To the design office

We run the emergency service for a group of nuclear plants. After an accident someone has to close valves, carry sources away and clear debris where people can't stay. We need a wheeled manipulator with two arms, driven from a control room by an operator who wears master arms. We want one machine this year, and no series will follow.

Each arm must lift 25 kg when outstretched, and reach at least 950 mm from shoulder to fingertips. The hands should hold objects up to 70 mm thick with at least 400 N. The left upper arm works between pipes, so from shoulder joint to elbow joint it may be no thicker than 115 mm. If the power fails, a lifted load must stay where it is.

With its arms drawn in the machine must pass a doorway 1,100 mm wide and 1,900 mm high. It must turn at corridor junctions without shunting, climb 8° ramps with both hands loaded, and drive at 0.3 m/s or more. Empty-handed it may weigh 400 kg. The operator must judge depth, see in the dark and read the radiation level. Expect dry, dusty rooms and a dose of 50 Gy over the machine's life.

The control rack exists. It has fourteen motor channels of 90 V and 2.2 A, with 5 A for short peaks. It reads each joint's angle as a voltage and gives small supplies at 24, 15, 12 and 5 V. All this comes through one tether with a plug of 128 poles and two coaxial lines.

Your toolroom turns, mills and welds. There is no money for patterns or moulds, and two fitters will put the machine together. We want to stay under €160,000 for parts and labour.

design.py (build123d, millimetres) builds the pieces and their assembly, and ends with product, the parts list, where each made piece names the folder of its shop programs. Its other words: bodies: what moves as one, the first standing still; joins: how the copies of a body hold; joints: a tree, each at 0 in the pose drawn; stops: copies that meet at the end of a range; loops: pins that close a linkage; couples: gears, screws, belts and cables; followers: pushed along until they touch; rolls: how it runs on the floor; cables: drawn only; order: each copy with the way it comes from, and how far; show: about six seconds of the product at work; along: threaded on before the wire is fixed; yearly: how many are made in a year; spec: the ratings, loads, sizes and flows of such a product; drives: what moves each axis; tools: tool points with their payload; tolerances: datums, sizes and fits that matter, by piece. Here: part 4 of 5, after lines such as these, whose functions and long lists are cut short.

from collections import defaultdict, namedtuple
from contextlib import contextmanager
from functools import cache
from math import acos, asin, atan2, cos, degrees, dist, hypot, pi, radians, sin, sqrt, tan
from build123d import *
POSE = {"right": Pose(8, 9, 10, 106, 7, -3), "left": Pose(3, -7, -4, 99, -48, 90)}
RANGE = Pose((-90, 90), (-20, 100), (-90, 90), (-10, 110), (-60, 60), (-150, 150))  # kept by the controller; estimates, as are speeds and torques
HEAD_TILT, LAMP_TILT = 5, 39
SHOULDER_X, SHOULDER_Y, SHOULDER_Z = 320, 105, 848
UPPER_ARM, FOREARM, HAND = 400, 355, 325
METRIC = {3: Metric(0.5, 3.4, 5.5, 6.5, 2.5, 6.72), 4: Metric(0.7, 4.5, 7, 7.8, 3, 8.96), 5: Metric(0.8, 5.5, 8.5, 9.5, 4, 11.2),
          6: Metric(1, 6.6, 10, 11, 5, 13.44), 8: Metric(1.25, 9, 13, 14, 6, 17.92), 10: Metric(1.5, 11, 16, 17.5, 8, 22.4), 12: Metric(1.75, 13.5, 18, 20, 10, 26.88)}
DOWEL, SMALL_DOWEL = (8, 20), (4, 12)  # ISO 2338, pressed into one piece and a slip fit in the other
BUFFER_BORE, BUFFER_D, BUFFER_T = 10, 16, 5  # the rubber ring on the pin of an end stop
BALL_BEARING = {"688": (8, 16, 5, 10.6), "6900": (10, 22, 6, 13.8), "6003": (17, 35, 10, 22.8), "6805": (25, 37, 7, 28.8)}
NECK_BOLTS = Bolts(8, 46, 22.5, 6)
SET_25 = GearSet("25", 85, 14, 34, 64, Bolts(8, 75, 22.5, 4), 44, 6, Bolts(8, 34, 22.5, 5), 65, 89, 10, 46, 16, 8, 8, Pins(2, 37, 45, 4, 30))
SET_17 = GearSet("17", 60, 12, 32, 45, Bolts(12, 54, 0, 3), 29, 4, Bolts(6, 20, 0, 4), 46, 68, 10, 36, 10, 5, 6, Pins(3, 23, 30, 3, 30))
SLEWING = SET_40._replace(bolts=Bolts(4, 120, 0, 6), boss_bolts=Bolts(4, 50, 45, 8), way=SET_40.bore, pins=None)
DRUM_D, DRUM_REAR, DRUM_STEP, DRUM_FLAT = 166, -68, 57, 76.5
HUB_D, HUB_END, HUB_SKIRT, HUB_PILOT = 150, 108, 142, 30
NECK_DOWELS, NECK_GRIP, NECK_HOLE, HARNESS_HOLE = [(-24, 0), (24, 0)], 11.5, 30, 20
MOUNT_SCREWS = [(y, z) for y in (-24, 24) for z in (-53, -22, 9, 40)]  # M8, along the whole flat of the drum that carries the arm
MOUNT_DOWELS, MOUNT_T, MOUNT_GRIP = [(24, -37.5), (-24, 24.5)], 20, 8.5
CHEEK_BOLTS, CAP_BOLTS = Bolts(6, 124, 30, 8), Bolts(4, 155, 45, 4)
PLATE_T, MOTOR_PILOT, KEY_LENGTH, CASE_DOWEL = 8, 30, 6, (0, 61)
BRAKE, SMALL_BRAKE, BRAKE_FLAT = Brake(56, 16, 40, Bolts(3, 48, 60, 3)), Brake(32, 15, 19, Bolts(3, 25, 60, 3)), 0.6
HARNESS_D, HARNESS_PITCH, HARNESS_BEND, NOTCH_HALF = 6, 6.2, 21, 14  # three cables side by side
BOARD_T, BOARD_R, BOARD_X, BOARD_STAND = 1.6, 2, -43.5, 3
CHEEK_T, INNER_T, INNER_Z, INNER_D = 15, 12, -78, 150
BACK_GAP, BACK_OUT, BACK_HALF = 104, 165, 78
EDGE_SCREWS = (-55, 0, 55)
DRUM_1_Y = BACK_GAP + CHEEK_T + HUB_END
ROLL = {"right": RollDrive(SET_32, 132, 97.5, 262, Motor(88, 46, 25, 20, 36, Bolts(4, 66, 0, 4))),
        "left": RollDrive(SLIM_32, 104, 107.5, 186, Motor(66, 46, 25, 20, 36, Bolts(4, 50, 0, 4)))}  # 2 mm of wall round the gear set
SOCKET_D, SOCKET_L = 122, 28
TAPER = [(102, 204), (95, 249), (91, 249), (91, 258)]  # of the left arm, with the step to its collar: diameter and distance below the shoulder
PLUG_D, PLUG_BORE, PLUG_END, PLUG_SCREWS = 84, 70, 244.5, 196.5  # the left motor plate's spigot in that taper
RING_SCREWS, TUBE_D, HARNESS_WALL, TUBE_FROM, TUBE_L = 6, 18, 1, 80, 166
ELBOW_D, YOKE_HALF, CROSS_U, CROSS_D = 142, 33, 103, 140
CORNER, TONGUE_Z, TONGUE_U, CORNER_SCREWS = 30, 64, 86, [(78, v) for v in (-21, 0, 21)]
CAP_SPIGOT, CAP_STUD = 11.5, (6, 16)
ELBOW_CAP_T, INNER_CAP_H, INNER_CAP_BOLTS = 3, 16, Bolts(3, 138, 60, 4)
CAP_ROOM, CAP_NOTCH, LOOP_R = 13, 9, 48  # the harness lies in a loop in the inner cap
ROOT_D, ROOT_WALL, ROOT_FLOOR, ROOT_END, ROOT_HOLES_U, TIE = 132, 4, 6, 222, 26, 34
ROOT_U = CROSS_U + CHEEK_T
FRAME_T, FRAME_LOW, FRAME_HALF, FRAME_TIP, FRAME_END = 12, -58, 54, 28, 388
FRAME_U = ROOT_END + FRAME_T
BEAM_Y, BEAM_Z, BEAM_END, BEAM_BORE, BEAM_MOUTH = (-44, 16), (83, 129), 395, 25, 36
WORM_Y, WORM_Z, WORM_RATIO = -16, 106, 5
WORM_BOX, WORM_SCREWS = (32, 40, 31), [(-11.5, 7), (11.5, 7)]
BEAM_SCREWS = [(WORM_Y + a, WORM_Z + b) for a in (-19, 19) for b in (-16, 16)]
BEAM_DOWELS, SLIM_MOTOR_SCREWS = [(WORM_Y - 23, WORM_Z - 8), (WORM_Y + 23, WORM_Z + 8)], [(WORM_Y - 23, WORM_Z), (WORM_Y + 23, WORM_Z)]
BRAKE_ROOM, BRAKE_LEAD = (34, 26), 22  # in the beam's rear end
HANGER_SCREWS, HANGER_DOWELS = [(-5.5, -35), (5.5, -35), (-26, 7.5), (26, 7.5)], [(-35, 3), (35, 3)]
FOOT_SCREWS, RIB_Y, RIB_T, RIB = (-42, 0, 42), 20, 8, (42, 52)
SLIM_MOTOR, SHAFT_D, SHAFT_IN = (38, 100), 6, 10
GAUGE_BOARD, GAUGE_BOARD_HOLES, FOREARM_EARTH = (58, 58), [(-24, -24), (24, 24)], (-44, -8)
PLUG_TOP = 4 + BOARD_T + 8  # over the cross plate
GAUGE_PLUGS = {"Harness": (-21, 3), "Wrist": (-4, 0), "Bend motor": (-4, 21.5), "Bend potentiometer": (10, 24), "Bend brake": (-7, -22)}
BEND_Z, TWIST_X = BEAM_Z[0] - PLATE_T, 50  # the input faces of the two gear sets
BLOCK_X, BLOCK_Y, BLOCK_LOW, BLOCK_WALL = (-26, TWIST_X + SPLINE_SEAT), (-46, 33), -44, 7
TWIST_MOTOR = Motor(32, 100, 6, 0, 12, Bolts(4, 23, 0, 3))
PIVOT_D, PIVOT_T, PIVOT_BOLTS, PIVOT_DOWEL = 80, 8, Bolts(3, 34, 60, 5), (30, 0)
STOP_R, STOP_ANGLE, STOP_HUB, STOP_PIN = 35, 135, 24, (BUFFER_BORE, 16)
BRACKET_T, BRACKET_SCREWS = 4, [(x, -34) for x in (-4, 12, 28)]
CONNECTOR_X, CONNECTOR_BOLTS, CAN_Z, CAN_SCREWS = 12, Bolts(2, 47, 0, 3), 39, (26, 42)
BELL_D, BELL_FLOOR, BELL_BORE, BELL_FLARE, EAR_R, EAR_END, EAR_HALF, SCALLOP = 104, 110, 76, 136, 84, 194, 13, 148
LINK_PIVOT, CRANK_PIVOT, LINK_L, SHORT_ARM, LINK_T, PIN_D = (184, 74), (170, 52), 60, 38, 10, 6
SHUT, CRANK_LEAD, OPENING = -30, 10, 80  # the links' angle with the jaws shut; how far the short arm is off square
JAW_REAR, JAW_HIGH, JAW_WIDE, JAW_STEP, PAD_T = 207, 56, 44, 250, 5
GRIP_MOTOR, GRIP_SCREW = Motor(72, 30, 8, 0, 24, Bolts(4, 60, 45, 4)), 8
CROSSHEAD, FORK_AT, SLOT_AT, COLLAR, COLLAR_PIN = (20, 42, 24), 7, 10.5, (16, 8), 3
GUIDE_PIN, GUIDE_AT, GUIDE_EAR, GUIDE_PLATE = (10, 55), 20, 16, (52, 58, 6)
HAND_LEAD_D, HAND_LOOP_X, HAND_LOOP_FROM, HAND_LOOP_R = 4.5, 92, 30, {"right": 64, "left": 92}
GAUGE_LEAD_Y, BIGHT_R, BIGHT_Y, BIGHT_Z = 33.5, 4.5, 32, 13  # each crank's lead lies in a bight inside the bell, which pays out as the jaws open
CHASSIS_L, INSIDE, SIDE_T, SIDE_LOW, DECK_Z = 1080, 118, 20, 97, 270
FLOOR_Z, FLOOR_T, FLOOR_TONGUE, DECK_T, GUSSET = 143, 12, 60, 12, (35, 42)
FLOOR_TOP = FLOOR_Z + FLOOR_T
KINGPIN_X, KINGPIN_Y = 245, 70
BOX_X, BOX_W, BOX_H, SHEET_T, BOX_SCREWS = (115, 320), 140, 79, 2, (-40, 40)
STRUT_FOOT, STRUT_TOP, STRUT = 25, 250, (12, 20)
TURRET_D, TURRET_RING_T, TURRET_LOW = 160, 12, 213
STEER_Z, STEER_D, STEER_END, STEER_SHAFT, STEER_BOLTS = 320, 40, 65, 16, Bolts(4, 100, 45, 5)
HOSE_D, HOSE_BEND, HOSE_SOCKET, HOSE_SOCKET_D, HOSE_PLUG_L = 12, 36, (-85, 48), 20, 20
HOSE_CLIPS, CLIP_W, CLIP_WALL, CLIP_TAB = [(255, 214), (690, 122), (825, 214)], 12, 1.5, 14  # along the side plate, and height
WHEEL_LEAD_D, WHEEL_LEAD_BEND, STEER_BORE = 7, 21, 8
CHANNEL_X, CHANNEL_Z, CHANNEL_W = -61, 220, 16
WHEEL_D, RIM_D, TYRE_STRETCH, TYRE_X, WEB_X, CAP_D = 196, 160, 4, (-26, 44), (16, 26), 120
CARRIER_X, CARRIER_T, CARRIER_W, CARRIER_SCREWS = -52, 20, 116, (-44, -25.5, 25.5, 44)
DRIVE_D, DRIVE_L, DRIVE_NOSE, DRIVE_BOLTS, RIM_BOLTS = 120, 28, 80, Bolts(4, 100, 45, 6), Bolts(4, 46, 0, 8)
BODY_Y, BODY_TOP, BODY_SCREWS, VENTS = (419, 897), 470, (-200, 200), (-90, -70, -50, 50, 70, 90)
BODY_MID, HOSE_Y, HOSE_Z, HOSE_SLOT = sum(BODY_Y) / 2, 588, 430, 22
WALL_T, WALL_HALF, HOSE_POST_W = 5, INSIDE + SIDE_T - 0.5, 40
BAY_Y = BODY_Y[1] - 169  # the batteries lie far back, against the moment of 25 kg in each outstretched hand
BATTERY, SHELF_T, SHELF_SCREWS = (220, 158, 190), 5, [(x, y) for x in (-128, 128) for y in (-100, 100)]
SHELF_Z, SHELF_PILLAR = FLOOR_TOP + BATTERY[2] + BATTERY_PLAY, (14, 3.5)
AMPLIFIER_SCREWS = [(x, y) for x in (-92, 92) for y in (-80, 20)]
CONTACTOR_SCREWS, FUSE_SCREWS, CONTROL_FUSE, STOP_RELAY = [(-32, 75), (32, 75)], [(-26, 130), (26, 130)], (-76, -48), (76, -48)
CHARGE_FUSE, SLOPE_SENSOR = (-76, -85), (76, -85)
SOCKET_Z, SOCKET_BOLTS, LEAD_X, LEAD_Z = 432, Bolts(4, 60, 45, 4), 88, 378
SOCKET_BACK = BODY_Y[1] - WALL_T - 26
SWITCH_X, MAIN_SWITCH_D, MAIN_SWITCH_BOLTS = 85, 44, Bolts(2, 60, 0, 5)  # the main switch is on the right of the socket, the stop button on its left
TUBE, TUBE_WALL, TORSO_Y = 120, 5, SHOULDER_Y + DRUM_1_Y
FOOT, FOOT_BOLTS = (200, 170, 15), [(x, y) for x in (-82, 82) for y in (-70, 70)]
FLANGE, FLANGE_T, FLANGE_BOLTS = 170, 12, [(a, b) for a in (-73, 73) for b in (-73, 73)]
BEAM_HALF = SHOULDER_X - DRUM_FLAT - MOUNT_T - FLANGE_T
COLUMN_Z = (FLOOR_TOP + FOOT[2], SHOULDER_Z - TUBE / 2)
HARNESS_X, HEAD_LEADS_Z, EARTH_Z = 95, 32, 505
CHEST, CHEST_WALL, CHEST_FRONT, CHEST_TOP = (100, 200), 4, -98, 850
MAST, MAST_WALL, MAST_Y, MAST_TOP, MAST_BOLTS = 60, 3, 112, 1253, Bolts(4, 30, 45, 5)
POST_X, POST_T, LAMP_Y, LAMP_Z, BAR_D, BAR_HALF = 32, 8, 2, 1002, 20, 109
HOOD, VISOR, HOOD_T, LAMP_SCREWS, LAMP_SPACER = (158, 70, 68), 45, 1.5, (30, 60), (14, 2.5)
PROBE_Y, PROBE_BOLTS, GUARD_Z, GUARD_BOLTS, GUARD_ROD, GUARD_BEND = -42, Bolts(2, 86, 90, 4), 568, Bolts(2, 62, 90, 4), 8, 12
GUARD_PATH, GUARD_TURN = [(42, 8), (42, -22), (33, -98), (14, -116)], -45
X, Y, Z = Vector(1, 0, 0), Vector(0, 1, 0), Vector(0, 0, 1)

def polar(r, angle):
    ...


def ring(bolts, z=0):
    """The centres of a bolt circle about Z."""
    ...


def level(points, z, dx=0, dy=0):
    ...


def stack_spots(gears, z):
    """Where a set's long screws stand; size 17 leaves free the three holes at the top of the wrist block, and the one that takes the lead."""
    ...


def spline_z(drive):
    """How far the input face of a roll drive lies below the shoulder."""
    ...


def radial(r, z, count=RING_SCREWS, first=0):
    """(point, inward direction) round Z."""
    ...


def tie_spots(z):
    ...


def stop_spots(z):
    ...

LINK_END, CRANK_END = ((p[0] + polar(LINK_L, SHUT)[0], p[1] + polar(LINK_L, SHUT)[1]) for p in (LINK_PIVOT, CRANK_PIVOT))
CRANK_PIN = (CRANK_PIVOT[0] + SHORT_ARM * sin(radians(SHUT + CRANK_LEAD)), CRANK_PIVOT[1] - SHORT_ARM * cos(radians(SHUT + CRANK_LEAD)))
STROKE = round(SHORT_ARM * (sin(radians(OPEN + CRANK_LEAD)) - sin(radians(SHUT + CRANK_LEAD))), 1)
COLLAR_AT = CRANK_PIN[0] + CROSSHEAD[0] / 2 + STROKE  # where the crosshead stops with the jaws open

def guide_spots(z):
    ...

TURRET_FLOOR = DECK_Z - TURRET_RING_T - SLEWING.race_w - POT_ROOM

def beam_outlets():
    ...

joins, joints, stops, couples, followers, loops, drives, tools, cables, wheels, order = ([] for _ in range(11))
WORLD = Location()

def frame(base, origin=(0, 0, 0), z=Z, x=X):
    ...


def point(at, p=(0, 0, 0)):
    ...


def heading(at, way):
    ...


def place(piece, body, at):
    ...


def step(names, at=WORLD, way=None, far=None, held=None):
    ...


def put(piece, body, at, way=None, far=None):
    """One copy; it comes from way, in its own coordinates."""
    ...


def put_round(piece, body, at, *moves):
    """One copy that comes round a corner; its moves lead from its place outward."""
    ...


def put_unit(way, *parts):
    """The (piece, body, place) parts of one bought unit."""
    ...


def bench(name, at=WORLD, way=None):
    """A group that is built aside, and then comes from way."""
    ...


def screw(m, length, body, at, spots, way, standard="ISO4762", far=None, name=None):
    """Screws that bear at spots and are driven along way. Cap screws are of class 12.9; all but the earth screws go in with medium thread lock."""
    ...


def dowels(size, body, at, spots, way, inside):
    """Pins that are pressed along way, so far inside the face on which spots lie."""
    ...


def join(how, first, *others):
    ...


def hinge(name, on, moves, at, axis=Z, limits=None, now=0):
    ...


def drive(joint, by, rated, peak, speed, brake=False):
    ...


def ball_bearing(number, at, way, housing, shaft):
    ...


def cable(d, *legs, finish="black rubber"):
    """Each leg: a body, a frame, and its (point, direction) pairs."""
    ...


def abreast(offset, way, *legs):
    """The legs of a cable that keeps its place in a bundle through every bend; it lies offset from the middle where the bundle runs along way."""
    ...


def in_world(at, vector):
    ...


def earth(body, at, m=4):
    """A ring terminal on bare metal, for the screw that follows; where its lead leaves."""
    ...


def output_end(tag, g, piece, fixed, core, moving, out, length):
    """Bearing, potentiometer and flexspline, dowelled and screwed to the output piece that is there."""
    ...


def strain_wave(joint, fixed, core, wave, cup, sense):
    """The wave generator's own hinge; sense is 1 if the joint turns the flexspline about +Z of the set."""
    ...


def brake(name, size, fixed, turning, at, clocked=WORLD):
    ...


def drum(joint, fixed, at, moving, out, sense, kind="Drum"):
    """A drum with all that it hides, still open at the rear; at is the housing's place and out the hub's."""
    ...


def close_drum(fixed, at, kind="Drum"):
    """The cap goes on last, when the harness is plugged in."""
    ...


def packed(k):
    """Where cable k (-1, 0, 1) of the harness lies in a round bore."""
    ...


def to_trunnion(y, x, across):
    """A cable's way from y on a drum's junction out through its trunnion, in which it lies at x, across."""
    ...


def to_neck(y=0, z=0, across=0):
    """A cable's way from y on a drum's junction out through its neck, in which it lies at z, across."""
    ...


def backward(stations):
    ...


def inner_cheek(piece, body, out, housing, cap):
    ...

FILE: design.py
def roll_drive(side, upper, U, lower, R, elbow):
    """The upper arm's roll drive, built down from the shoulder drum."""
    d, joint, title = ROLL[side], f"{side} roll", side.title()
    g, wave_body, s = d.gears, f"{side} roll wave", 1 if side == "left" else -1
    down, core, out = frame(U, z=-Z), frame(R, (0, 0, -spline_z(d))), frame(U, (0, 0, -spline_z(d)))
    hub = put("Shoulder saddle" if side == "right" else "Shoulder neck", upper, down, Z)
    join("glue", hub, put("Harness tube", upper, down * Pos(0, 0, TUBE_FROM), Z))
    if side == "right":
        join("press", hub, put("Roll seal", upper, out, -Z))
    # The flexspline's screws pass through bearing and hub into the drum, as far as those of the elbow's neck.
    cup, _ = output_end(joint, g, hub, lower, core, upper, out, round(spline_z(d) - DRUM_FLAT - g.length + g.boss_t + 20 - NECK_GRIP))
    put(f"{title} arm tube", lower, core, -Z)
    put(f"Circular spline {g.name}", lower, core, -Z)
    face = core * Pos(0, 0, -PLATE_T)
    with bench(f"{joint} motor", core, -Z):
        stator, rotor = put_unit(None, (f"{title} roll motor stator", lower, face), (f"{title} roll motor rotor", wave_body, face))
        put(f"{title} motor plate", lower, core, Z)
        screw(d.motor.bolts.m, 14, lower, core, ring(d.motor.bolts), -Z, "ISO10642")
        wave = put(f"Wave generator {g.name}", wave_body, core, Z)
    join("glue", rotor, wave)
    screw(g.bolts.m, 65 if side == "right" else 60, lower, core, ring(g.bolts, -PLATE_T), Z)
    brake("Roll brake", BRAKE, lower, wave_body, face * Pos(0, 0, -d.motor.length))
    strain_wave(joint, lower, core, wave, cup, s)
    # Rated by the gear set; the current limit keeps the peak within what the dowels and screws of its flanges hold.
    drive(joint, (stator, rotor), 178, 300, 18, brake=True)
    back, r = -PLATE_T - d.motor.length, g.bolts.circle / 2
    rim, neck = back - BRAKE.length, spline_z(d) - (UPPER_ARM - DRUM_FLAT - 2 * NECK_GRIP)
    beside = [((-r, 0, -PLATE_T), -Z), ((-41, 0, -PLATE_T - 5.5), (1, 0, -0.4)), ((-36, 0, -22), -Z), ((-36, 0, back), -Z), ((-32, 0, back - 10), -Z)] if side == "left" else [((-r, 0, back), -Z), ((-36, 0, rim - 14), (1, 0, -1.5))]
    cable(2, (lower, core, ((-r, 0, g.length + g.race_w), -Z), *beside, ((-16, -5, neck + 30), (0.3, -0.2, -1)), ((0, -9.5, neck), -Z)),
          (lower, elbow, *backward(to_neck(10.6 * s, 0, 9.5 * s))), finish="grey rubber")
    cable(4, (lower, core, ((0, 30.5, back), -Z), ((0, 30.5, rim + 2), -Z), ((0, 19, rim - 20), (0, -0.5, -1)), ((0, 9.5, neck), -Z)),
          (lower, elbow, *backward(to_neck(-11.5 * s, 0, -9.5 * s))), finish="red rubber")
    # The brake's two cores join the motor's lead in its terminal box.
    cable(2, (lower, core, ((14, -12, rim), -Z), ((7, -21, rim - 8), (-1, -1.3, 0)), ((0, -30.5, rim + 2), Z), ((0, -30.5, back), Z)), finish="blue rubber")


def gripper(side, hand, H, housing):
    """Crosshead, cranks, links and jaws in the hand housing that is there."""
    along, flat = frame(H, z=X, x=Z), frame(H, z=-Y, x=X)
    grip, spindle_body, nut_body = f"{side} grip", f"{side} spindle", f"{side} crosshead"
    floor = along * Pos(0, 0, BELL_FLOOR)
    stator, spindle = put_unit(Z, ("Grip motor stator", hand, floor), ("Grip motor spindle", spindle_body, floor))
    face, t = floor * Pos(0, 0, GRIP_MOTOR.length), GUIDE_PLATE[2]
    with bench(f"{side} guide", face, Z):
        join("press", put("Guide plate", hand, face), *dowels(GUIDE_PIN, hand, face, guide_spots(t), -Z, t))
    first, *others = ring(GRIP_MOTOR.bolts, GRIP_MOTOR.length + t)
    cable(1.5, earth(hand, floor * Pos(first) * Rot(0, 0, -65)), (hand, face, ((30, -3, t + 2), (0.1, -1, 0)), ((31, -11, 0), -Z)), finish="green rubber")
    screw(GRIP_MOTOR.bolts.m, 45, hand, floor, [Vector(first) + Z, *others], -Z)
    nut = put("Crosshead", nut_body, flat * Pos(CRANK_PIN[0], 0), X)
    collar = put("Spindle collar", spindle_body, along * Pos(0, 0, COLLAR_AT), Z)
    join("press", put("Spring pin", spindle_body, frame(along, (-COLLAR[0] / 2, 0, COLLAR_AT + COLLAR[1] / 2), X, Y), -Z, 20), collar, spindle)
    joints.append({"name": grip, "type": "slide", "on": hand, "moves": nut_body, "at": point(H, (CRANK_PIN[0], 0, 0)), "axis": heading(H, X), "range": [0, STROKE]})
    stops.append({"joint": grip, "at": STROKE, "between": [nut, collar]})
    hinge(spindle_body, hand, spindle_body, floor)
    couples.append({"follows": spindle_body, "drive": grip, "ratio": -360 / METRIC[GRIP_SCREW].pitch, "between": [spindle, nut]})
    # The M8 spindle locks itself, and takes 1.4 N m for 1550 N, 1.75 N m for 1900 N. The cranks' gauges cut the motor off at 490 N between the jaws.
    drive(grip, (stator, spindle), 1550, 1900, 12)
    near, far = (BELL_FLOOR + GRIP_MOTOR.length + k * BIGHT_R for k in (1, 3))
    bight = [((far, GAUGE_LEAD_Y, BIGHT_R), Z), ((far, BIGHT_Y, BIGHT_Z), (0, -0.25, 1)), ((near, BIGHT_Y, BIGHT_Z), (0, 0.25, -1)),
             ((near, GAUGE_LEAD_Y, BIGHT_R), -Z), ((near - BIGHT_R, GAUGE_LEAD_Y, 0), -X)]
    for name, at in (("upper", flat), ("lower", flat * Rot(180, 0, 0))):
        crank_body, link_body, jaw_body = (f"{side} {name} {part}" for part in ("crank", "link", "jaw"))
        crank_at, link_at = (at * Pos(*p) * Rot(0, 0, SHUT) for p in (CRANK_PIVOT, LINK_PIVOT))

        def pin(body, spot, length=2 * EAR_HALF):
            return put(f"Pin {PIN_D}x{length}", body, at * Pos(*spot, -length / 2), Z)

        with bench(crank_body, at, X):
            crank = put("Bell crank", crank_body, crank_at)
            for angle, middle in ((0, LINK_L / 2), (CRANK_LEAD - 90, SHORT_ARM / 2 - 3)):
                for turn in (0, 180):
                    join("glue", crank, put("Strain gauge", crank_body, crank_at * Rot(0, 0, angle) * Pos(middle, 0) * Rot(turn, 0, 0) * Pos(0, 5), Y, 5))
        join("press", housing, pin(hand, CRANK_PIVOT))
        join("press", crank, pin(crank_body, CRANK_PIN, CROSSHEAD[2]))
        put("Guide link", link_body, link_at, Vector(polar(1, -SHUT)))
        join("press", housing, pin(hand, LINK_PIVOT))
        with bench(jaw_body, at, X):
            jaw = put("Jaw", jaw_body, at)
            join("glue", jaw, put("Jaw pad", jaw_body, frame(at, z=Y), -Z))
        join("press", jaw, pin(jaw_body, CRANK_END), pin(jaw_body, LINK_END))
        # One lead a crank; the fine wires between its four gauges are left out
        cable(1.2, (crank_body, crank_at * Rot(0, 0, CRANK_LEAD - 90), ((SHORT_ARM / 2 + 1, -5.4, 0), (0.5, -1, 0))), (hand, at, *bight), finish="white rubber")
        hinge(crank_body, hand, crank_body, crank_at)
        hinge(link_body, hand, link_body, link_at)
        hinge(jaw_body, crank_body, jaw_body, at * Pos(*CRANK_END))
        loops.append({"between": [link_body, jaw_body], "at": point(at, LINK_END), "axis": heading(at, Z)})
        loops.append({"between": [nut_body, crank_body], "type": "slot", "at": point(at, CRANK_PIN), "axis": heading(at, Z), "along": heading(at, Y)})
    tools.append({"on": jaw, "at": point(H, (HAND - 25, 0, -PAD_T)), "payload_kg": 25})


def hand_loop(side):
    """The loop draws in as the hand winds it up, and stands off as it unwinds."""
    wrap = 360 - HAND_LOOP_FROM - POSE[side].twist
    angles = [HAND_LOOP_FROM + wrap * k / 5 for k in range(1, 5)]
    return [((HAND_LOOP_X, *polar(HAND_LOOP_R[side], 180 - angle)), (0, *polar(1, 90 - angle))) for angle in angles]


def wrist(side, forearm, A, board, pose):
    """Top beam, bend drive, twist drive and hand."""
    block_body, hand, bend, twist = f"{side} wrist", f"{side} hand", f"{side} bend", f"{side} twist"
    axis = A * Pos(FOREARM, 0, 0)
    B = axis * Rot(0, 0, pose.bend)
    H = B * Rot(pose.twist, 0, 0)
    core, out = (frame(at, (0, 0, BEND_Z), -Z, -Y) for at in (axis, B))
    roll_core, roll_out = (frame(at, (TWIST_X, 0, 0), X, Z) for at in (B, H))
    hinge(bend, forearm, block_body, axis, Z, RANGE.bend, pose.bend)
    hinge(twist, block_body, hand, B, X, RANGE.twist, pose.twist)  # it has no stop but the controller's

    join("press", block := put("Wrist block", block_body, B), *dowels(DOWEL, block_body, B, [(*PIVOT_DOWEL, BLOCK_LOW)], Z, 8))
    disc = put("Pivot disc", block_body, B, -Z)
    screw(PIVOT_BOLTS.m, 16, block_body, B, ring(PIVOT_BOLTS, BLOCK_LOW - PIVOT_T - BUFFER_T + 5.5), Z)
    cup, _ = output_end(bend, SET_25, block, forearm, core, block_body, out, 30)
    put("Bend housing", forearm, core, -Z)
    put("Circular spline 25", forearm, core, -Z)
    wave = put("Wave generator 25", f"{bend} wave", core, -Z)
    join("press", put("Bend plate", forearm, core, -Z), *dowels(SMALL_DOWEL, forearm, axis, level(HANGER_DOWELS, BEAM_Z[0]), -Z, SMALL_DOWEL[1] / 2))
    screw(SET_25.bolts.m, 45, forearm, core, stack_spots(SET_25, 4.5 - PLATE_T), Z)
    _, worm, wheel = put_unit(Z, ("Worm case", forearm, axis), ("Worm", f"{bend} rotor", frame(axis, (-WORM_BOX[0] / 2, WORM_Y, WORM_Z), -X, Z)), ("Worm wheel", f"{bend} wave", core))
    screw(3, 35, forearm, axis, level(WORM_SCREWS, BEAM_Z[0] + WORM_BOX[2]), -Z)
    join("glue", wheel, wave)
    strain_wave(bend, forearm, core, wave, cup, -1)
    hinge(f"{bend} rotor", forearm, f"{bend} rotor", axis * Pos(0, WORM_Y, WORM_Z), X)
    couples.append({"follows": f"{bend} rotor", "drive": f"{bend} wave", "ratio": WORM_RATIO, "between": [worm, wheel], "unit": True})

    face = roll_core * Pos(0, 0, -BLOCK_WALL)
    stator, rotor = put_unit(-Z, ("Twist motor stator", block_body, face), ("Twist motor rotor", f"{twist} wave", face))
    screw(3, 12, block_body, roll_core, ring(TWIST_MOTOR.bolts), -Z, "ISO10642")
    wave = put("Wave generator 17", f"{twist} wave", roll_core, Z)
    join("glue", rotor, wave)
    with bench(hand, roll_core, Z):
        housing = put("Hand housing", hand, frame(H, z=X, x=Z))
        cup, _ = output_end(twist, SET_17, housing, block_body, roll_core, hand, roll_out, 30)
        gripper(side, hand, H, housing)
        put("Twist housing", block_body, roll_core, -Z)
        put("Circular spline 17", block_body, roll_core, -Z)
    screw(3, 45, block_body, face, stack_spots(SET_17, 0), Z)
    brake("Wrist brake", SMALL_BRAKE, block_body, f"{twist} wave", face * Pos(0, 0, -TWIST_MOTOR.length))
    strain_wave(twist, block_body, roll_core, wave, cup, 1)
    drive(twist, (stator, rotor), 30, 55, 45, brake=True)

    plate = frame(B, (0, BLOCK_Y[0], 0), -Y)
    top = plate * Pos(0, 0, BRACKET_T)
    with bench(f"{side} bracket", plate, Z):
        put("Wrist bracket", block_body, plate)
        # The plug is locked by a bayonet ring
        join("press", *(put(piece, block_body, top * Pos(CONNECTOR_X, 0), Z) for piece in ("Wrist connector", "Wrist plug")))
        screw(3, 6, block_body, top, level(ring(CONNECTOR_BOLTS), 3, CONNECTOR_X), -Z)
        put("Gauge preamplifier", block_body, top, Z)
        screw(3, 10, block_body, plate, [(x, CAN_Z, 0) for x in CAN_SCREWS], Z, "ISO10642")
    cable(1.5, earth(block_body, top * Pos(*BRACKET_SCREWS[-1]) * Rot(0, 0, 30)), (block_body, top, ((44, -18, 8), (0, 1, 0.4)), ((CONNECTOR_X + 17.2, -8, 12), (-1, 0.5, 0))), finish="green rubber")
    screw(4, 12, block_body, top, [*level(BRACKET_SCREWS[:-1], 0), (*BRACKET_SCREWS[-1], 1)], -Z)
    put("Top beam", forearm, axis, Z)
    screw(5, 50, forearm, axis, level(HANGER_SCREWS, BEAM_Z[1] - 3), -Z)

    # A turn of the wrist's lead lies in the forearm root, and pays out as the wrist bends.
    s, floor, r = 1 if side == "left" else -1, ROOT_END - ROOT_FLOOR - ROOT_U - PLUG_TOP, 3 * HARNESS_D
    x, y = GAUGE_PLUGS["Wrist"]
    turn = [((*polar(40, angle), 28 + 9 * k), (*polar(1, angle + 90), 0.15)) for k, angle in enumerate((60, 140, 220, 300))]
    bight = [((FRAME_U + 50, -80, -22), (1, -0.6, 0))] if pose.bend > 0 else []
    cable(HARNESS_D, (forearm, board, ((x, y, 0), Z), ((x + r - 2, y, r), (1, 0, 0.15)), *turn, ((r - 2, -3 * s, floor - r - 1), (-1, 0, 0.15)), ((0, -3 * s, floor - 1), Z)),
          (forearm, A, ((FRAME_U - 3, 0, -3), X), ((FRAME_U + 19, -26, -9), (0.2, -1, -0.3)), *bight),
          (block_body, B, *([((-22, -104, -12), (1, 0, 0.3))] if bight else [((-18, -100, -8), (1, -0.2, 0.2))]), ((CONNECTOR_X, -76, 0), (0.3, 1, 0))))
    rear, side_y = TWIST_X - BLOCK_WALL - TWIST_MOTOR.length, -TWIST_MOTOR.d / 2
    cable(4, (block_body, B, ((rear + 14, side_y + 0.5, 4), -Y), ((rear + 14, -46, 6), -Y), ((-25, -64, 8), X), ((-5.2, -64, 8), X)), finish="red rubber")
    cable(2, (block_body, B, ((rear - 10, side_y, 0), -Y), ((rear - 2, side_y - 8, 0), X), ((rear + 6, side_y, 0), Y)), finish="blue rubber")
    cable(2, (block_body, B, ((TWIST_X + SET_17.length + SET_17.race_w, 0, -27), -X), ((-30, 0, -27), -X), ((-42, -20, -27), -Y), ((-36, -54, -18), (1, -0.5, 0.3)), ((-5.2, -60, -8), X)), finish="grey rubber")
    r = SET_25.bolts.circle / 2
    cable(2, (forearm, axis, ((0, r, BEND_Z - SET_25.length - SET_25.race_w), Z), ((0, r, BEAM_Z[0] + 2), Z), ((-12, r, BEAM_Z[0] + 12), -X), ((-70, 28, 74), (-1, -0.2, -1)), ((-104, 9, 20), (-0.4, -0.3, -1))),
          (forearm, A, ((FRAME_U, 4, 5), -X), ((ROOT_END - 12, 4, 5), -X)), (forearm, board, ((*GAUGE_PLUGS["Bend potentiometer"], 0), -Z)), finish="grey rubber")
    cable(2, (forearm, A, ((FRAME_U + SMALL_BRAKE.length, WORM_Y, WORM_Z - 9), X), ((FRAME_U + BRAKE_LEAD, WORM_Y, WORM_Z - 16), -Z), ((FRAME_U + BRAKE_LEAD, WORM_Y, BEAM_Z[0] - 4), -Z),
              ((FRAME_U + 12, -2, 20), -Z), ((FRAME_U, -1, 6), -X), ((ROOT_END - 12, -1, 6), -X)), (forearm, board, ((*GAUGE_PLUGS["Bend brake"], 0), -Z)), finish="blue rubber")
    cable(4.5, (block_body, top, ((CONNECTOR_X - 17, 8.5, 17), (-1, 0.4, 0)), ((-19, 25, 17), Y), ((-3, CAN_Z, 17), X), ((6, CAN_Z, 17), X)))
    cable(HAND_LEAD_D, (block_body, B, ((74, -67, CAN_Z), X), *hand_loop(side)),
          (hand, H, ((114, -61.5, 0), X), ((145, -61.5, 0), X), ((159.5, -47, 0), Y), ((145, -32.5, 0), -X), ((BELL_FLOOR + GRIP_MOTOR.length, -32.5, 0), -X)))
    return disc, block_body


def forearm_group(side, F, O4, pose):
    """It is wired before its root is shut."""
    body, rotor_body, s = f"{side} forearm", f"{side} bend rotor", 1 if side == "left" else -1
    A = frame(F, z=-Y, x=-Z)
    cross = frame(O4, (CROSS_U, 0, 0), X, Z)
    root_at, board = cross * Pos(0, 0, CHEEK_T), cross * Pos(0, 0, CHEEK_T + PLUG_TOP)
    put("Elbow cheek", body, O4)
    put("Cross plate", body, cross, Z)
    screw(8, 20, body, cross, level(CORNER_SCREWS, CHEEK_T - 8.5), -Z)
    step([place("Board spacer", body, cross * Pos(*p, CHEEK_T)) for p in GAUGE_BOARD_HOLES], cross, Z)
    put("Gauge board", body, cross * Pos(0, 0, CHEEK_T + 4), Z)
    screw(3, 10, body, cross, level(GAUGE_BOARD_HOLES, CHEEK_T + 4 + BOARD_T), -Z)
    x, y = GAUGE_PLUGS["Harness"]
    cable(1.5, earth(body, root_at * Pos(*FOREARM_EARTH) * Rot(0, 0, 90)), (body, board, ((-42, 16, -2), (0.3, 0.2, 1)), ((-31, y + 11, 8), X), ((x, y + 9, 0), -Z)), finish="green rubber")
    screw(4, 8, body, root_at, [(*FOREARM_EARTH, 1)], -Z)
    root = put("Forearm root", body, root_at, Z)
    for piece, angle in (("Motor lead grommet", 90 * s), ("Small blind grommet", -90 * s), ("Root grommet", 180)):
        join("press", root, put(piece, body, frame(root_at, *radial(ROOT_D / 2, ROOT_HOLES_U, 1, angle)[0], Z), -Z, 12))
    base, line = frame(A, (ROOT_END, 0, 0), X, Y), frame(A, (ROOT_END, WORM_Y, WORM_Z), X, Z)
    with bench(f"{side} base plate", A, X):
        join("press", put("Base plate", body, base), put("Base grommet", body, base, Z), *dowels(SMALL_DOWEL, body, base, level(BEAM_DOWELS, FRAME_T), -Z, SMALL_DOWEL[1] / 2))
        step([place("Frame rib", body, frame(A, (FRAME_U, y + RIB_T / 2, FRAME_LOW), -Y)) for y in (-RIB_Y, RIB_Y)], A, X)
        screw(4, 20, body, base, [(y, FRAME_LOW + 14, 0) for y in (-RIB_Y, RIB_Y)], Z, "ISO10642")
        brake("Wrist brake", SMALL_BRAKE, body, rotor_body, frame(A, (FRAME_U, WORM_Y, WORM_Z), -X, Y), Rot(0, 0, -90))
    screw(8, 130, body, base, tie_spots(FRAME_T), -Z)
    put("Drive shaft", rotor_body, line * Pos(0, 0, -SHAFT_IN), Z)
    with bench(f"{side} wrist", A, X):
        disc, block_body = wrist(side, body, A, board, pose)
    screw(5, 20, body, base, level(BEAM_SCREWS, 5.5), Z)
    motor = put_unit(-Z, ("Bend motor stator", body, base * Pos(WORM_Y, WORM_Z)), ("Bend motor rotor", rotor_body, line))
    screw(4, 12, body, base, level(SLIM_MOTOR_SCREWS, -4), Z)
    # Rated by the gear set; 25 kg in the level hand ask 78 N m, and the brake holds 200 N m.
    drive(f"{side} bend", motor, 87, 120, 30, brake=True)
    low = A * Pos(0, 0, FRAME_LOW - FRAME_T)
    with bench(f"{side} bottom plate", A, -Z):
        plate = put("Bottom plate", body, low)
        for pin, spot in zip(dowels(STOP_PIN, body, low, stop_spots(FRAME_T), -Z, STOP_PIN[1] - BUFFER_T), stop_spots(FRAME_T)):
            join("press", pin, plate, put("Stop buffer", body, low * Pos(spot), Z))
        outer, inner = ball_bearing("6003", A * Pos(FOREARM, 0, FRAME_LOW - BALL_BEARING["6003"][2]), Z, body, block_body)
    join("press", plate, outer)
    join("glue", disc, inner)
    screw(6, 20, body, low, [(ROOT_END + FRAME_T / 2, y, 0) for y in FOOT_SCREWS], Z)
    screw(4, 20, body, low, [(FRAME_U + 24, y, 0) for y in (-RIB_Y, RIB_Y)], Z, "ISO10642")
    hole = ROOT_U + ROOT_HOLES_U
    across = [((hole + 14, -14, 2), (0, 0.1, 1))] if side == "right" else []
    cable(3.5, (body, board, ((*GAUGE_PLUGS["Bend motor"], 0), (0, 0.7, 1) if side == "left" else (-0.3, 0, 1))),
          (body, A, *across, ((hole, 0, 50), Z), ((hole, 0, 68), Z), ((ROOT_U + 32, -8, WORM_Z - 17), (0.4, -0.5, 1))), finish="red rubber")
    return board


def arm(side):
    s, pose = 1 if side == "left" else -1, POSE[side]
    yoke, upper, lower, forearm = (f"{side} {part}" for part in ("yoke", "upper arm", "elbow drum", "forearm"))
    S = Pos(s * SHOULDER_X, SHOULDER_Y, SHOULDER_Z)
    K = S * Rot(0, -s * pose.abduction, 0)
    U = K * Rot(-pose.flexion, 0, 0)
    R = U * Rot(0, 0, -s * pose.roll)
    E = R * Pos(0, 0, -UPPER_ARM)
    F = E * Rot(-pose.elbow, 0, 0)
    out = X * s
    D1, O1 = frame(S, (0, DRUM_1_Y, 0), -Y, -out), frame(K, (0, DRUM_1_Y, 0), -Y, out)
    D2, O2, D4, O4 = frame(U, z=out, x=-Z), frame(K, z=out, x=Y), frame(E, z=out, x=Z), frame(F, z=out, x=-Z)
    hinge(f"{side} abduction", "frame", yoke, S, Y * -s, RANGE.abduction, pose.abduction)
    hinge(f"{side} flexion", yoke, upper, K, -X, RANGE.flexion, pose.flexion)
    hinge(f"{side} roll", upper, lower, U, Z * -s, RANGE.roll, pose.roll)
    hinge(f"{side} elbow", lower, forearm, E, -X, RANGE.elbow, pose.elbow)

    mount = frame(D1, (DRUM_FLAT, 0, 0), X, Y)
    with bench(f"{side} arm", WORLD, out):
        drum(f"{side} abduction", "frame", D1, yoke, O1, s, "Black drum")
        put("Shoulder plate", "frame", mount, Z)
        # Their friction holds 840 N m; the arm, reaching ahead with 25 kg, twists this face with 550 N m.
        screw(8, 20, "frame", mount, level(MOUNT_SCREWS, MOUNT_GRIP), -Z)
        back = O1 * Pos(0, 0, HUB_END)
        put("Back plate", yoke, back, Z)
        screw(8, 16, yoke, back, ring(CHEEK_BOLTS, CHEEK_T - 8.5), -Z)
        put("Shoulder cheek", yoke, O2 * Pos(0, 0, HUB_END), -X)
        screw(8, 30, yoke, back, [(HUB_END + CHEEK_T / 2, y, 0) for y in EDGE_SCREWS], Z)
        with bench(upper, O2, -Z):
            drum(f"{side} flexion", upper, D2, yoke, O2, s)
            roll_drive(side, upper, U, lower, R, D4)
            down = frame(R, z=-Z)
            with bench(lower, down, Z):
                drum(f"{side} elbow", lower, D4, forearm, O4, -s)
                put("Elbow saddle" if side == "right" else "Elbow neck", lower, down, -Z)
                screw(NECK_BOLTS.m, 20, lower, down, ring(NECK_BOLTS, UPPER_ARM - DRUM_FLAT - NECK_GRIP), Z)
            length, spots = (12, radial(ROLL[side].d / 2, ROLL[side].seam + SOCKET_L / 2)) if side == "right" else (16, radial(TAPER[0][0] / 2, PLUG_SCREWS, first=30))
            for spot, way in spots:
                screw(6, length, lower, down, [spot], way, "ISO10642")
        screw(8, 16, yoke, O2, ring(CHEEK_BOLTS, HUB_END + CHEEK_T - 8.5), -Z)
        at = inner_cheek("Shoulder inner cheek", yoke, O2, upper, close_drum(upper, D2))
        screw(6, 25, yoke, at, [(BACK_GAP + CHEEK_T / 2, y / 2, 0) for y in EDGE_SCREWS], Z)
        with bench(forearm, O4, Z):
            board = forearm_group(side, F, O4, pose)
        screw(8, 16, forearm, O4, ring(CHEEK_BOLTS, HUB_END + CHEEK_T - 8.5), -Z)
        screw(*CAP_STUD, forearm, O4, [(0, 0, HUB_END + CHEEK_T - CAP_SPIGOT + 6.5)], -Z, "ISO4026", name="Cap stud")
        put("Elbow cap", forearm, O4 * Pos(0, 0, HUB_END + CHEEK_T), Z)
        at = inner_cheek("Elbow inner cheek", forearm, O4, lower, close_drum(lower, D4))
        screw(6, 25, forearm, at, [(CROSS_U + CHEEK_T / 2, v, 0) for v in (-22, 22)], Z)
        with bench(f"{side} elbow inner cap", at, -Z):
            join("glue", put("Elbow inner cap", forearm, at), put("Notch grommet", forearm, at, Z))
        screw(INNER_CAP_BOLTS.m, 25, forearm, at, ring(INNER_CAP_BOLTS, -INNER_CAP_H), Z, "ISO10642")
    screw(8, 30, "frame", mount, level(FLANGE_BOLTS, MOUNT_T + FLANGE_T), -Z, far=40)
    close_drum("frame", D1, "Black drum")

    def up_column(x, y, z):
        return [((s * x, SOCKET_BACK, z), -Y), ((s * x, TORSO_Y + 55, z), -Y), ((s * x, y, z + 45), Z), ((s * x, y, SHOULDER_Z - 45), Z), ((s * (x + 45), y, SHOULDER_Z), out)]

    for k in (-1, 0, 1):
        (a, b), y = packed(k), HARNESS_PITCH * k
        finish = "black rubber" if k else "grey rubber"
        # Between crossbeam and shoulder the harness hangs in a loop, long enough for the raised arm.
        hanging = [*up_column(9.8, TORSO_Y - 2, SOCKET_Z - 3.3), ((s * HARNESS_X, TORSO_Y - 42, SHOULDER_Z), -Y), ((s * HARNESS_X, TORSO_Y - 75, SHOULDER_Z), -Y),
                   ((s * HARNESS_X, TORSO_Y - 115, SHOULDER_Z - 50), -Z), ((s * 112, TORSO_Y - 165, SHOULDER_Z - 185), (s * 0.3, -1, 0))]
        cable(HARNESS_D, (upper, D2, *to_trunnion(y, a, b)),
              *abreast(in_world(D2, (a, b)), in_world(D2, -Z), (yoke, K, ((-s * 110, 0, 0), -out), ((-s * 165, 0, -60), -Z)), ("frame", WORLD, *backward(hanging))), finish=finish)
        # The roll twists the cables loosely about each other, between the end of their tube and the elbow drum.
        cable(HARNESS_D, (upper, D2, *to_neck(y, a, b), ((TUBE_FROM + TUBE_L, b, a), X)), (lower, D4, *backward(to_neck(-y, a, -b))), finish=finish)
    cable(HARNESS_D, ("frame", WORLD, *up_column(8, TORSO_Y + 12, SOCKET_Z + 8), ((s * (BEAM_HALF - 20), TORSO_Y, SHOULDER_Z), out)), ("frame", D1, *backward(to_neck())))

    # In the elbow's inner cap two cables lie in a loop, which draws in from 50 to 32 mm radius as the elbow straightens.
    r, z, hole, first = HARNESS_BEND, INNER_Z - INNER_T - CAP_ROOM / 2, ROOT_U + ROOT_HOLES_U, 228
    swing, last = first - 180 + pose.elbow, 342

    def on_loop(angle):
        return (*polar(LOOP_R, s * angle), z), Vector(polar(1, s * (angle + 90)))

    loop = [(lower, D4, ((2 - r, 0, z), -X), ((2 - r - r * sin(radians(70)), -s * r * (1 - cos(radians(70))), z), Vector(polar(1, s * 250))), on_loop(first)),
            (forearm, O4, *(on_loop(swing + (last - swing) * n / 3) for n in (1, 2, 3)), ((INNER_D / 2 - 9, 0, z), X), ((hole - r, 0, z), X), ((hole, 0, z + r), Z), ((hole, 0, -54), Z)),
            (forearm, board, ((*GAUGE_PLUGS["Harness"], 0), (1, 0, -1)))]
    for d, y, finish in ((HARNESS_D, 2.6 * s, "black rubber"), (5, -3.1 * s, "grey rubber")):
        cable(d, (lower, D4, *to_trunnion(y, 0, y)), *abreast(in_world(D4, (0, y)), in_world(D4, -Z), *loop), finish=finish)


def chassis():
    floor = put("Floor plate", "frame", Pos(0, 0, FLOOR_Z))
    join("weld", floor, put("Battery frame", "frame", Pos(0, BAY_Y, FLOOR_TOP), Z))
    join("weld", floor, put("Tether eye", "frame", frame(WORLD, (-FLOOR_T / 2, CHASSIS_L, FLOOR_TOP), X, Y), Y))
    sides = []
    for s in (-1, 1):
        sides.append(side := put("Side plate", "frame", frame(WORLD, (s * (INSIDE + SIDE_T / 2) - SIDE_T / 2, 0, 0), X, Y), Z * s))
        join("weld", side, floor, put("Hose post", "frame", frame(WORLD, (s * WALL_HALF, HOSE_Y, DECK_Z), X * -s, Y * -s), Y))
        for y, edge in ((KINGPIN_Y, SIDE_T / 2), (CHASSIS_L - KINGPIN_Y, CHASSIS_L - SIDE_T / 2)):
            strut = put("Strut", "frame", frame(WORLD, (0, y + s * STRUT[1] / 2, 0), Y * -s, X * s), (-1, 1, 0))
            up = s if y == KINGPIN_Y else -s
            deck = put("Deck", "frame", frame(WORLD, (s * KINGPIN_X, y, DECK_Z + DECK_T / 2), Z * up, X * s) * Pos(0, 0, -DECK_T / 2), Z * up)
            gusset = put("Gusset", "frame", frame(WORLD, (s * (INSIDE + SIDE_T), edge + s * SIDE_T / 2, DECK_Z), Y * -s, X * s), (1, -1, 0))
            join("weld", side, strut, deck, gusset)
            join("weld", floor, strut)
            join("weld", deck, gusset)
    for piece, y in (("Front wall", BODY_Y[0] + WALL_T), ("Rear wall", BODY_Y[1])):
        join("weld", put(piece, "frame", frame(WORLD, (0, y, 0), -Y), Y), *sides)

def wheel_unit(s, front):
    tag = f"{'front' if front else 'rear'} {'left' if s > 0 else 'right'}"
    turret, wheel, g = f"{tag} turret", f"{tag} wheel", SLEWING
    y = KINGPIN_Y if front else CHASSIS_L - KINGPIN_Y
    K = frame(WORLD, (s * KINGPIN_X, y, 0), x=X * s)
    axle, race = frame(K, (0, 0, WHEEL_D / 2), X, Y), DECK_Z - TURRET_RING_T
    core, deck = frame(K, (0, 0, race + g.length), -Z), K * Pos(0, 0, DECK_Z + DECK_T)
    along = s if front else -s  # toward the middle of the chassis
    spot = Vector(HOSE_SOCKET[0], along * HOSE_SOCKET[1])
    socket = K * Pos(spot + Z * DECK_Z)
    bulkhead = put("Hose socket", "frame", socket, -Z)
    put("Hose socket nut", "frame", socket, Z)
    with bench(turret, K, -Z):
        put("Wheel carrier", turret, axle * Pos(0, 0, CARRIER_X))
        motor = put_unit(-Z, ("Wheel drive", turret, axle), ("Wheel drive flange", wheel, axle))
        screw(DRIVE_BOLTS.m, 45, turret, axle, ring(DRIVE_BOLTS, CARRIER_X - DRIVE_L), Z)
        with bench(wheel, axle, Z):
            rim, tyre = put("Rim", wheel, axle), put("Tyre", wheel, axle, -Z)
        screw(RIM_BOLTS.m, 20, wheel, axle, ring(RIM_BOLTS, WEB_X[1]), -Z)
        join("press", rim, tyre, put("Hub cap", wheel, axle * Pos(0, 0, TYRE_X[1] - 4), Z))
        put("Turret drum", turret, K, Z)
        screw(8, 40, turret, K, [(CARRIER_X + CARRIER_T / 2, v, TURRET_FLOOR) for v in CARRIER_SCREWS], -Z, "ISO10642")
        put_unit(-Z, ("Turret bearing outer", "frame", core), ("Turret bearing inner", turret, core))
        put("Kingpin", turret, K * Pos(0, 0, race), Z)
        screw(g.boss_bolts.m, 40, turret, K, ring(g.boss_bolts, race + g.boss_t), -Z)
        put("Turret ring", "frame", K * Pos(0, 0, race), Z)
    screw(g.bolts.m, 35, "frame", deck, ring(g.bolts), -Z)
    steering = put_unit(Z, ("Steering motor", "frame", deck), ("Steering motor shaft", turret, deck))
    screw(STEER_BOLTS.m, 16, "frame", deck, ring(STEER_BOLTS, 6), -Z)
    # The plug is locked by a bayonet ring
    join("press", bulkhead, put_round("Hose plug", "frame", socket, -15 * Z, 120 * along * Y, 250 * X))
    clips = [frame(WORLD, (s * (INSIDE + SIDE_T), *p), Y * -s, -Z) for p in (HOSE_CLIPS[:1] if front else HOSE_CLIPS[1:])]
    for clip in clips:
        put("Hose clip", "frame", clip, Y, 25)
        screw(5, 12, "frame", clip, [(CLIP_TAB, 2, 0)], -Y, "ISO7380")
    put("Steering box", "frame", K * Pos(sum(BOX_X) / 2 - KINGPIN_X, 0, DECK_Z + 1 + BOX_H), Z)
    screw(4, 8, "frame", K, [(BOX_X[1] - KINGPIN_X, v, DECK_Z + DECK_T / 2) for v in BOX_SCREWS], -X, "ISO7380")
    hinge(f"{tag} steering", "frame", turret, K, Z, (-90, 90))
    hinge(wheel, turret, wheel, axle, Z * s)
    drive(f"{tag} steering", steering, 50, 80, 30)
    drive(wheel, motor, 40, 80, 240, brake=True)
    wheels.append([wheel, tyre])

    # Steering moves no hose; it only twists the loose cores in the hollow shaft, by a quarter turn each way.
    r, across, run = WHEEL_LEAD_BEND, -spot.normalized(), CHANNEL_Z + 10
    cable(WHEEL_LEAD_D, ("frame", K, (spot + Z * (DECK_Z + DECK_T + 8), Z), (spot + Z * STEER_Z, Z), (spot + across * r + Z * (STEER_Z + r), across), (Z * (STEER_Z + r) - across * r, across), (Z * STEER_Z, -Z)),
          (turret, K, (Z * (run + r), -Z), ((-r, 0, run), -X), ((CHANNEL_X + r - 1, 0, run), -X), ((CHANNEL_X - 1, 0, run - r), -Z), ((CHANNEL_X - 1, 0, (WHEEL_D + DRIVE_D) / 2), -Z)))
    to_plug = [*(("frame", clip, *(((0, HOSE_D / 2 + CLIP_WALL, along * end * CLIP_W / 2), Z * along) for end in (-1, 1))) for clip in clips),
               ("frame", socket, ((0, along * HOSE_BEND, -HOSE_PLUG_L - HOSE_BEND), Y * -along), ((0, 0, -HOSE_PLUG_L), Z))]
    if front:
        cable(HOSE_D, ("frame", WORLD, ((s * 74, BAY_Y - 88, LEAD_Z + 6), -Y), ((s * (LEAD_X + 4), BODY_Y[0] + 30, LEAD_Z + 6), -Y), ((s * (LEAD_X + 4), 330, LEAD_Z + 6), -Y), ((s * 100, 245, 362), (0, -1, -0.4)), ((s * 165, 195, 340), (s, 0, -0.15)),
                   ((s * 240, 270, 325), (s * 0.5, 1, -0.3)), ((s * 285, 405, 245), (0, 0, -1)), ((s * 225, 360, 197), (-s, -0.7, 0))),
              *to_plug, finish="light grey rubber")
        cable(7, ("frame", WORLD, ((s * 60, BAY_Y - 88, LEAD_Z - 6), -Y), ((s * (LEAD_X - 8), BODY_Y[0] + 30, LEAD_Z - 6), -Y), ((s * (LEAD_X - 8), 300, LEAD_Z - 6), -Y), ((s * 40, 200, 260), (-s * 0.3, -1, -0.8)),
                  ((s * 16, 95, 255), (0, -1, 0.9)), ((s * STEER_END, y, STEER_Z), X * s)))
    else:
        cable(HOSE_D, ("frame", WORLD, ((s * 36, BAY_Y - 88, 394), -Y), ((s * 125, HOSE_Y, HOSE_Z), X * s), ((s * 150, HOSE_Y, HOSE_Z), X * s), ((s * 260, 604, 290), (0, 0, -1)),
                   ((s * 195, 555, 170), (-s * 0.7, -0.2, -1)), ((s * 158, 620, 122), (-s * 0.3, 1, 0))),
              *to_plug, finish="light grey rubber")
        cable(7, ("frame", WORLD, ((s * 76, BAY_Y + 28, LEAD_Z + 4), Y), ((s * LEAD_X, BODY_Y[1] - 16, LEAD_Z), Y), ((s * LEAD_X, BODY_Y[1] + 6, LEAD_Z), Y), ((s * 45, y - 62, 368), (-s, 1, -0.4)),
                  ((s * 22, y - 20, 340), (s * 0.1, 1, -0.8)), ((s * STEER_END, y, STEER_Z), X * s)))


def body_electrics():
    middle = Pos(0, BAY_Y, 0)
    shelf, wall = middle * Pos(0, 0, SHELF_Z + SHELF_T), frame(WORLD, (0, BODY_Y[1], SOCKET_Z), Y)
    for turn in (0, 180):
        join("rests", put("Battery", "frame", middle * Rot(0, 0, turn) * Pos(0, BATTERY[1] / 2 + 1, FLOOR_TOP), Z), "Floor plate-1")
    step([place("Shelf pillar", "frame", middle * Pos(*p, DECK_Z)) for p in SHELF_SCREWS], WORLD, Z)
    put("Shelf", "frame", middle * Pos(0, 0, SHELF_Z), Z)
    screw(6, 90, "frame", shelf, level(SHELF_SCREWS, 0), -Z)
    for piece, at, spots in (("Drive amplifier", shelf, AMPLIFIER_SCREWS), ("Contactor", shelf, CONTACTOR_SCREWS), ("Fuse", shelf, FUSE_SCREWS),
                             ("Control fuse", shelf * Pos(*CONTROL_FUSE), FUSE_SCREWS), ("Stop relay", shelf * Pos(*STOP_RELAY), FUSE_SCREWS),
                             ("Charge fuse", shelf * Pos(*CHARGE_FUSE), FUSE_SCREWS), ("Slope sensor", shelf * Pos(*SLOPE_SENSOR), FUSE_SCREWS)):
        put(piece, "frame", at, Z)
        screw(4, 8, "frame", at, level(spots, 4), -Z)
    join("press", "Front wall-1", put("Column grommet", "frame", frame(WORLD, (0, BODY_Y[0] + WALL_T, SOCKET_Z), -Y, Z), -Z, 10))
    for n, s in enumerate((-1, 1), 1):
        for holder, piece, spot, way in (("Front wall-1", "Front grommet", (s * LEAD_X, BODY_Y[0], LEAD_Z), Y), ("Rear wall-1", "Lead grommet", (s * LEAD_X, BODY_Y[1], LEAD_Z), -Y),
                                         (f"Hose post-{n}", "Hose grommet", (s * WALL_HALF, HOSE_Y, HOSE_Z), X * -s)):
            join("press", holder, put(piece, "frame", frame(WORLD, spot, way, Z), -Z, 10))
    put("Tether socket", "frame", wall * Pos(0, 0, -WALL_T), -Z, 40)
    screw(SOCKET_BOLTS.m, 10, "frame", wall, ring(SOCKET_BOLTS), -Z, "ISO7380")
    put("Main switch", "frame", wall * Pos(-SWITCH_X, 0), Z, 50)
    screw(MAIN_SWITCH_BOLTS.m, 10, "frame", wall, level(ring(MAIN_SWITCH_BOLTS), 4, -SWITCH_X), -Z, "ISO7380")
    put("Stop button", "frame", wall * Pos(SWITCH_X, 0), Z, 50)
    put("Stop button nut", "frame", wall * Pos(SWITCH_X, 0), -Z, 45)
    put("Body cover", "frame", Pos(0, BODY_MID, BODY_TOP), Z)
    for s in (-1, 1):
        screw(5, 12, "frame", WORLD, [(s * (INSIDE + SIDE_T + SHEET_T), BODY_MID + y, DECK_Z - 14) for y in BODY_SCREWS], X * -s, "ISO7380")
    high, socket, button = SOCKET_Z - SHELF_Z - SHELF_T, SOCKET_BACK - BAY_Y, BODY_Y[1] - 45 - BAY_Y
    cable(6, ("frame", shelf, ((-82, 135, 9), (1, 0, 0.8)), ((-70, 139, high - 16), (-0.3, 0, 1))), finish="red rubber")
    cable(6, ("frame", shelf, ((-64, 136, high - 6), (1, 0, -0.4)), ((-14, 128, 22), (0.3, 0, -1))), finish="red rubber")
    cable(6, ("frame", shelf, ((0, 118, 13), -Y), ((0, 95, 13), -Y)), finish="red rubber")
    cable(6, ("frame", shelf, ((0, 55, 25), -Y), ((0, 28, 25), -Y)), finish="red rubber")
    cable(6, ("frame", shelf, ((88, 133, 11), (1, -0.6, 0.2)), ((114, 90, 16), -Y), ((114, -70, 22), -Y), ((85, -135, 9), (-0.5, -1, -0.8))))
    cable(6, ("frame", shelf, ((-85, -135, 11), (1, 0.1, 0.1)), ((-45, -128, 8), (1, 0.4, 0)), ((-18, -88, 14), Y)))
    cable(3, ("frame", shelf, ((-12, 118, 16), -Y), ((-38, 104, 16), (-1, -0.2, 0)), ((-64, 94, 14), (-0.5, -1, 0))), finish="red rubber")
    # The charger's lead goes through its own fuse to the battery, ahead of the main switch.
    cable(3, ("frame", shelf, ((-12, socket, high - 12), -Y), ((-30, 96, 72), (-0.7, -1, 0)), ((-58, 56, 54), (-0.4, -0.6, -1)), ((-64, 45, 22), -Z)), finish="red rubber")
    cable(3, ("frame", shelf, ((-88, 45, 22), Z), ((-104, 66, 36), (-0.3, 1, 0)), ((-102, 110, 24), (0.4, 1, -0.5)), ((-89, 131, 9), (0.6, 0.6, -0.6))), finish="red rubber")
    cable(3, ("frame", shelf, ((64, 45, 20), Z), ((52, 62, 62), (-0.6, 1, 0.7)), ((22, 106, 76), (-0.7, 1, 0)), ((14, socket, high - 5), Y)), finish="grey rubber")
    cable(3, ("frame", shelf, ((-62, 74, 22), Z), ((-30, 88, 61), X), ((50, 96, 64), (1, 0.3, 0.2)), ((SWITCH_X - 4, button, high), Y)), finish="yellow rubber")
    cable(3, ("frame", shelf, ((SWITCH_X + 4, button, high), -Y), ((91, 84, 20), -Z)), finish="yellow rubber")
    cable(3, ("frame", shelf, ((58, 82, 12), -X), ((24, 82, 16), -X)), finish="yellow rubber")
    cable(4, ("frame", shelf, ((64, 88, 20), Z), ((40, 108, 52), (-1, 0.8, 0.6)), ((12, socket, high - 12), Y)), finish="yellow rubber")
    cable(5, ("frame", shelf, ((0, socket, high - 16), -Y), ((0, 60, high - 14), -Y), ((0, 16, 56), (0, -1, -1))))


def torso():
    across = frame(WORLD, (-BEAM_HALF, TORSO_Y, SHOULDER_Z), X, Z)
    ahead = frame(WORLD, (0, CHEST_FRONT, CHEST_TOP - CHEST[1] / 2), Y)
    with bench("torso", WORLD, Z):
        foot = put("Column foot", "frame", Pos(0, TORSO_Y, FLOOR_TOP))
        column = put("Column", "frame", Pos(0, TORSO_Y, COLUMN_Z[0]), Z)
        beam = put("Crossbeam", "frame", across, X)
        join("weld", column, foot, beam)
        join("weld", beam, put("Beam flange", "frame", across * Pos(0, 0, -FLANGE_T), -Z), put("Beam flange", "frame", across * Pos(0, 0, 2 * BEAM_HALF), Z))
        chest = put("Chest", "frame", ahead, -Z)
        join("weld", chest, column, beam, put("Chest plate", "frame", ahead * Pos(0, 0, -CHEST_WALL), -Z))
        mast = put("Mast", "frame", Pos(0, MAST_Y, CHEST_TOP), Z)
        join("weld", mast, chest, put("Mast top", "frame", Pos(0, MAST_Y, MAST_TOP), Z))
        posts = [put("Lamp post", "frame", frame(WORLD, (x, LAMP_Y, CHEST_TOP), X, Y), Y) for x in (-POST_X - POST_T, POST_X)]
        join("weld", chest, *posts)
        join("weld", put("Lamp bar", "frame", frame(WORLD, (0, LAMP_Y, LAMP_Z), X, Y), Z), *posts)
    screw(10, 25, "frame", WORLD, level(FOOT_BOLTS, COLUMN_Z[0], dy=TORSO_Y), -Z)
    join("press", beam, *(put("Beam grommet", "frame", frame(across, spot, -Y), -Z, 12) for spot in beam_outlets()))
    join("press", column, put("Column grommet", "frame", frame(WORLD, (0, TORSO_Y + TUBE / 2, SOCKET_Z), -Y, Z), -Z, 12))
    join("press", chest, put("Chest grommet", "frame", frame(WORLD, (0, CHEST_FRONT + 40, CHEST_TOP), -Z), -Z, 12))
    stud = frame(WORLD, (0, TORSO_Y + TUBE / 2, EARTH_Z), Y, -Z)
    cable(3, earth("frame", stud, 5), ("frame", WORLD, ((0, BODY_Y[0] - 18, SOCKET_Z + 30), (0, 0.2, -1)), ((0, BODY_Y[0] - 2, SOCKET_Z + 14), Y), ((0, SOCKET_BACK, SOCKET_Z + 14), Y)), finish="green rubber")
    screw(5, 8, "frame", stud, [(0, 0, 1)], -Z, far=20)


def lamps_and_probe():
    for s in (-1, 1):
        at = frame(Pos(s * (BAR_HALF + HOOD[1] / 2), LAMP_Y, LAMP_Z) * Rot(LAMP_TILT, 0, 0), x=-Y)
        with bench(f"lamp {'left' if s > 0 else 'right'}", WORLD, X * s):
            put("Lamp hood", "frame", at * Pos(VISOR / 2, 0, HOOD[2] / 2))
            put("Lamp", "frame", at, -Z)
            for side in (-1, 1):
                screw(4, 6, "frame", at, [(x, side * HOOD[1] / 2, -12) for x in LAMP_SCREWS], Y * -side, "ISO7380")
            put("Lamp spacer", "frame", frame(at, (0, HOOD_T - HOOD[1] / 2, 0), Y), Y)
        screw(8, 80, "frame", at, [(0, s * HOOD[1] / 2, 0)], Y * -s)
        cable(4, ("frame", at, ((14, -s * 14, -20), -X), ((-6, -s * 14, -44), -Z)),
              ("frame", WORLD, ((s * 70, 0, 930), (-s, -0.6, -0.1)), ((s * 30, -40, 955), (-s, -0.6, 0)), ((s * 3, CHEST_FRONT + 40, 900), -Z), ((s * 3, CHEST_FRONT + 40, CHEST_TOP - 30), -Z),
               ((s * 3, 40, CHEST_TOP - 130), Y), ((s * 3, TORSO_Y - 50, CHEST_TOP - 130), Y), ((s * 3, TORSO_Y - 20, CHEST_TOP - 170), -Z), ((s * 3, TORSO_Y - 20, SOCKET_Z + 40), -Z),
               ((s * 3, TORSO_Y + 40, SOCKET_Z - 12), Y), ((s * 3, SOCKET_BACK, SOCKET_Z - 12), Y)), finish="light grey rubber")
    under, guard = Pos(0, PROBE_Y, CHEST_TOP - CHEST[1]), Pos(0, PROBE_Y, GUARD_Z) * Rot(0, 0, GUARD_TURN)
    put("Radiation probe", "frame", under, -Z)
    screw(PROBE_BOLTS.m, 10, "frame", under, ring(PROBE_BOLTS, -6), Z)
    with bench("guard", WORLD, -Z):
        join("weld", put("Guard ring", "frame", guard), put("Guard bow", "frame", guard, -Z))
    screw(GUARD_BOLTS.m, 16, "frame", guard, ring(GUARD_BOLTS), Z)
    cable(4, ("frame", WORLD, ((0, PROBE_Y, CHEST_TOP - CHEST[1]), Z), ((0, PROBE_Y, CHEST_TOP - CHEST[1] + 14), Z), ((0, 40, CHEST_TOP - 136), Y), ((0, TORSO_Y - 54, CHEST_TOP - 136), Y),
              ((0, TORSO_Y - 28, CHEST_TOP - 170), -Z), ((0, TORSO_Y - 28, SOCKET_Z + 40), -Z), ((0, TORSO_Y + 40, SOCKET_Z - 5), Y), ((0, SOCKET_BACK, SOCKET_Z - 5), Y)))
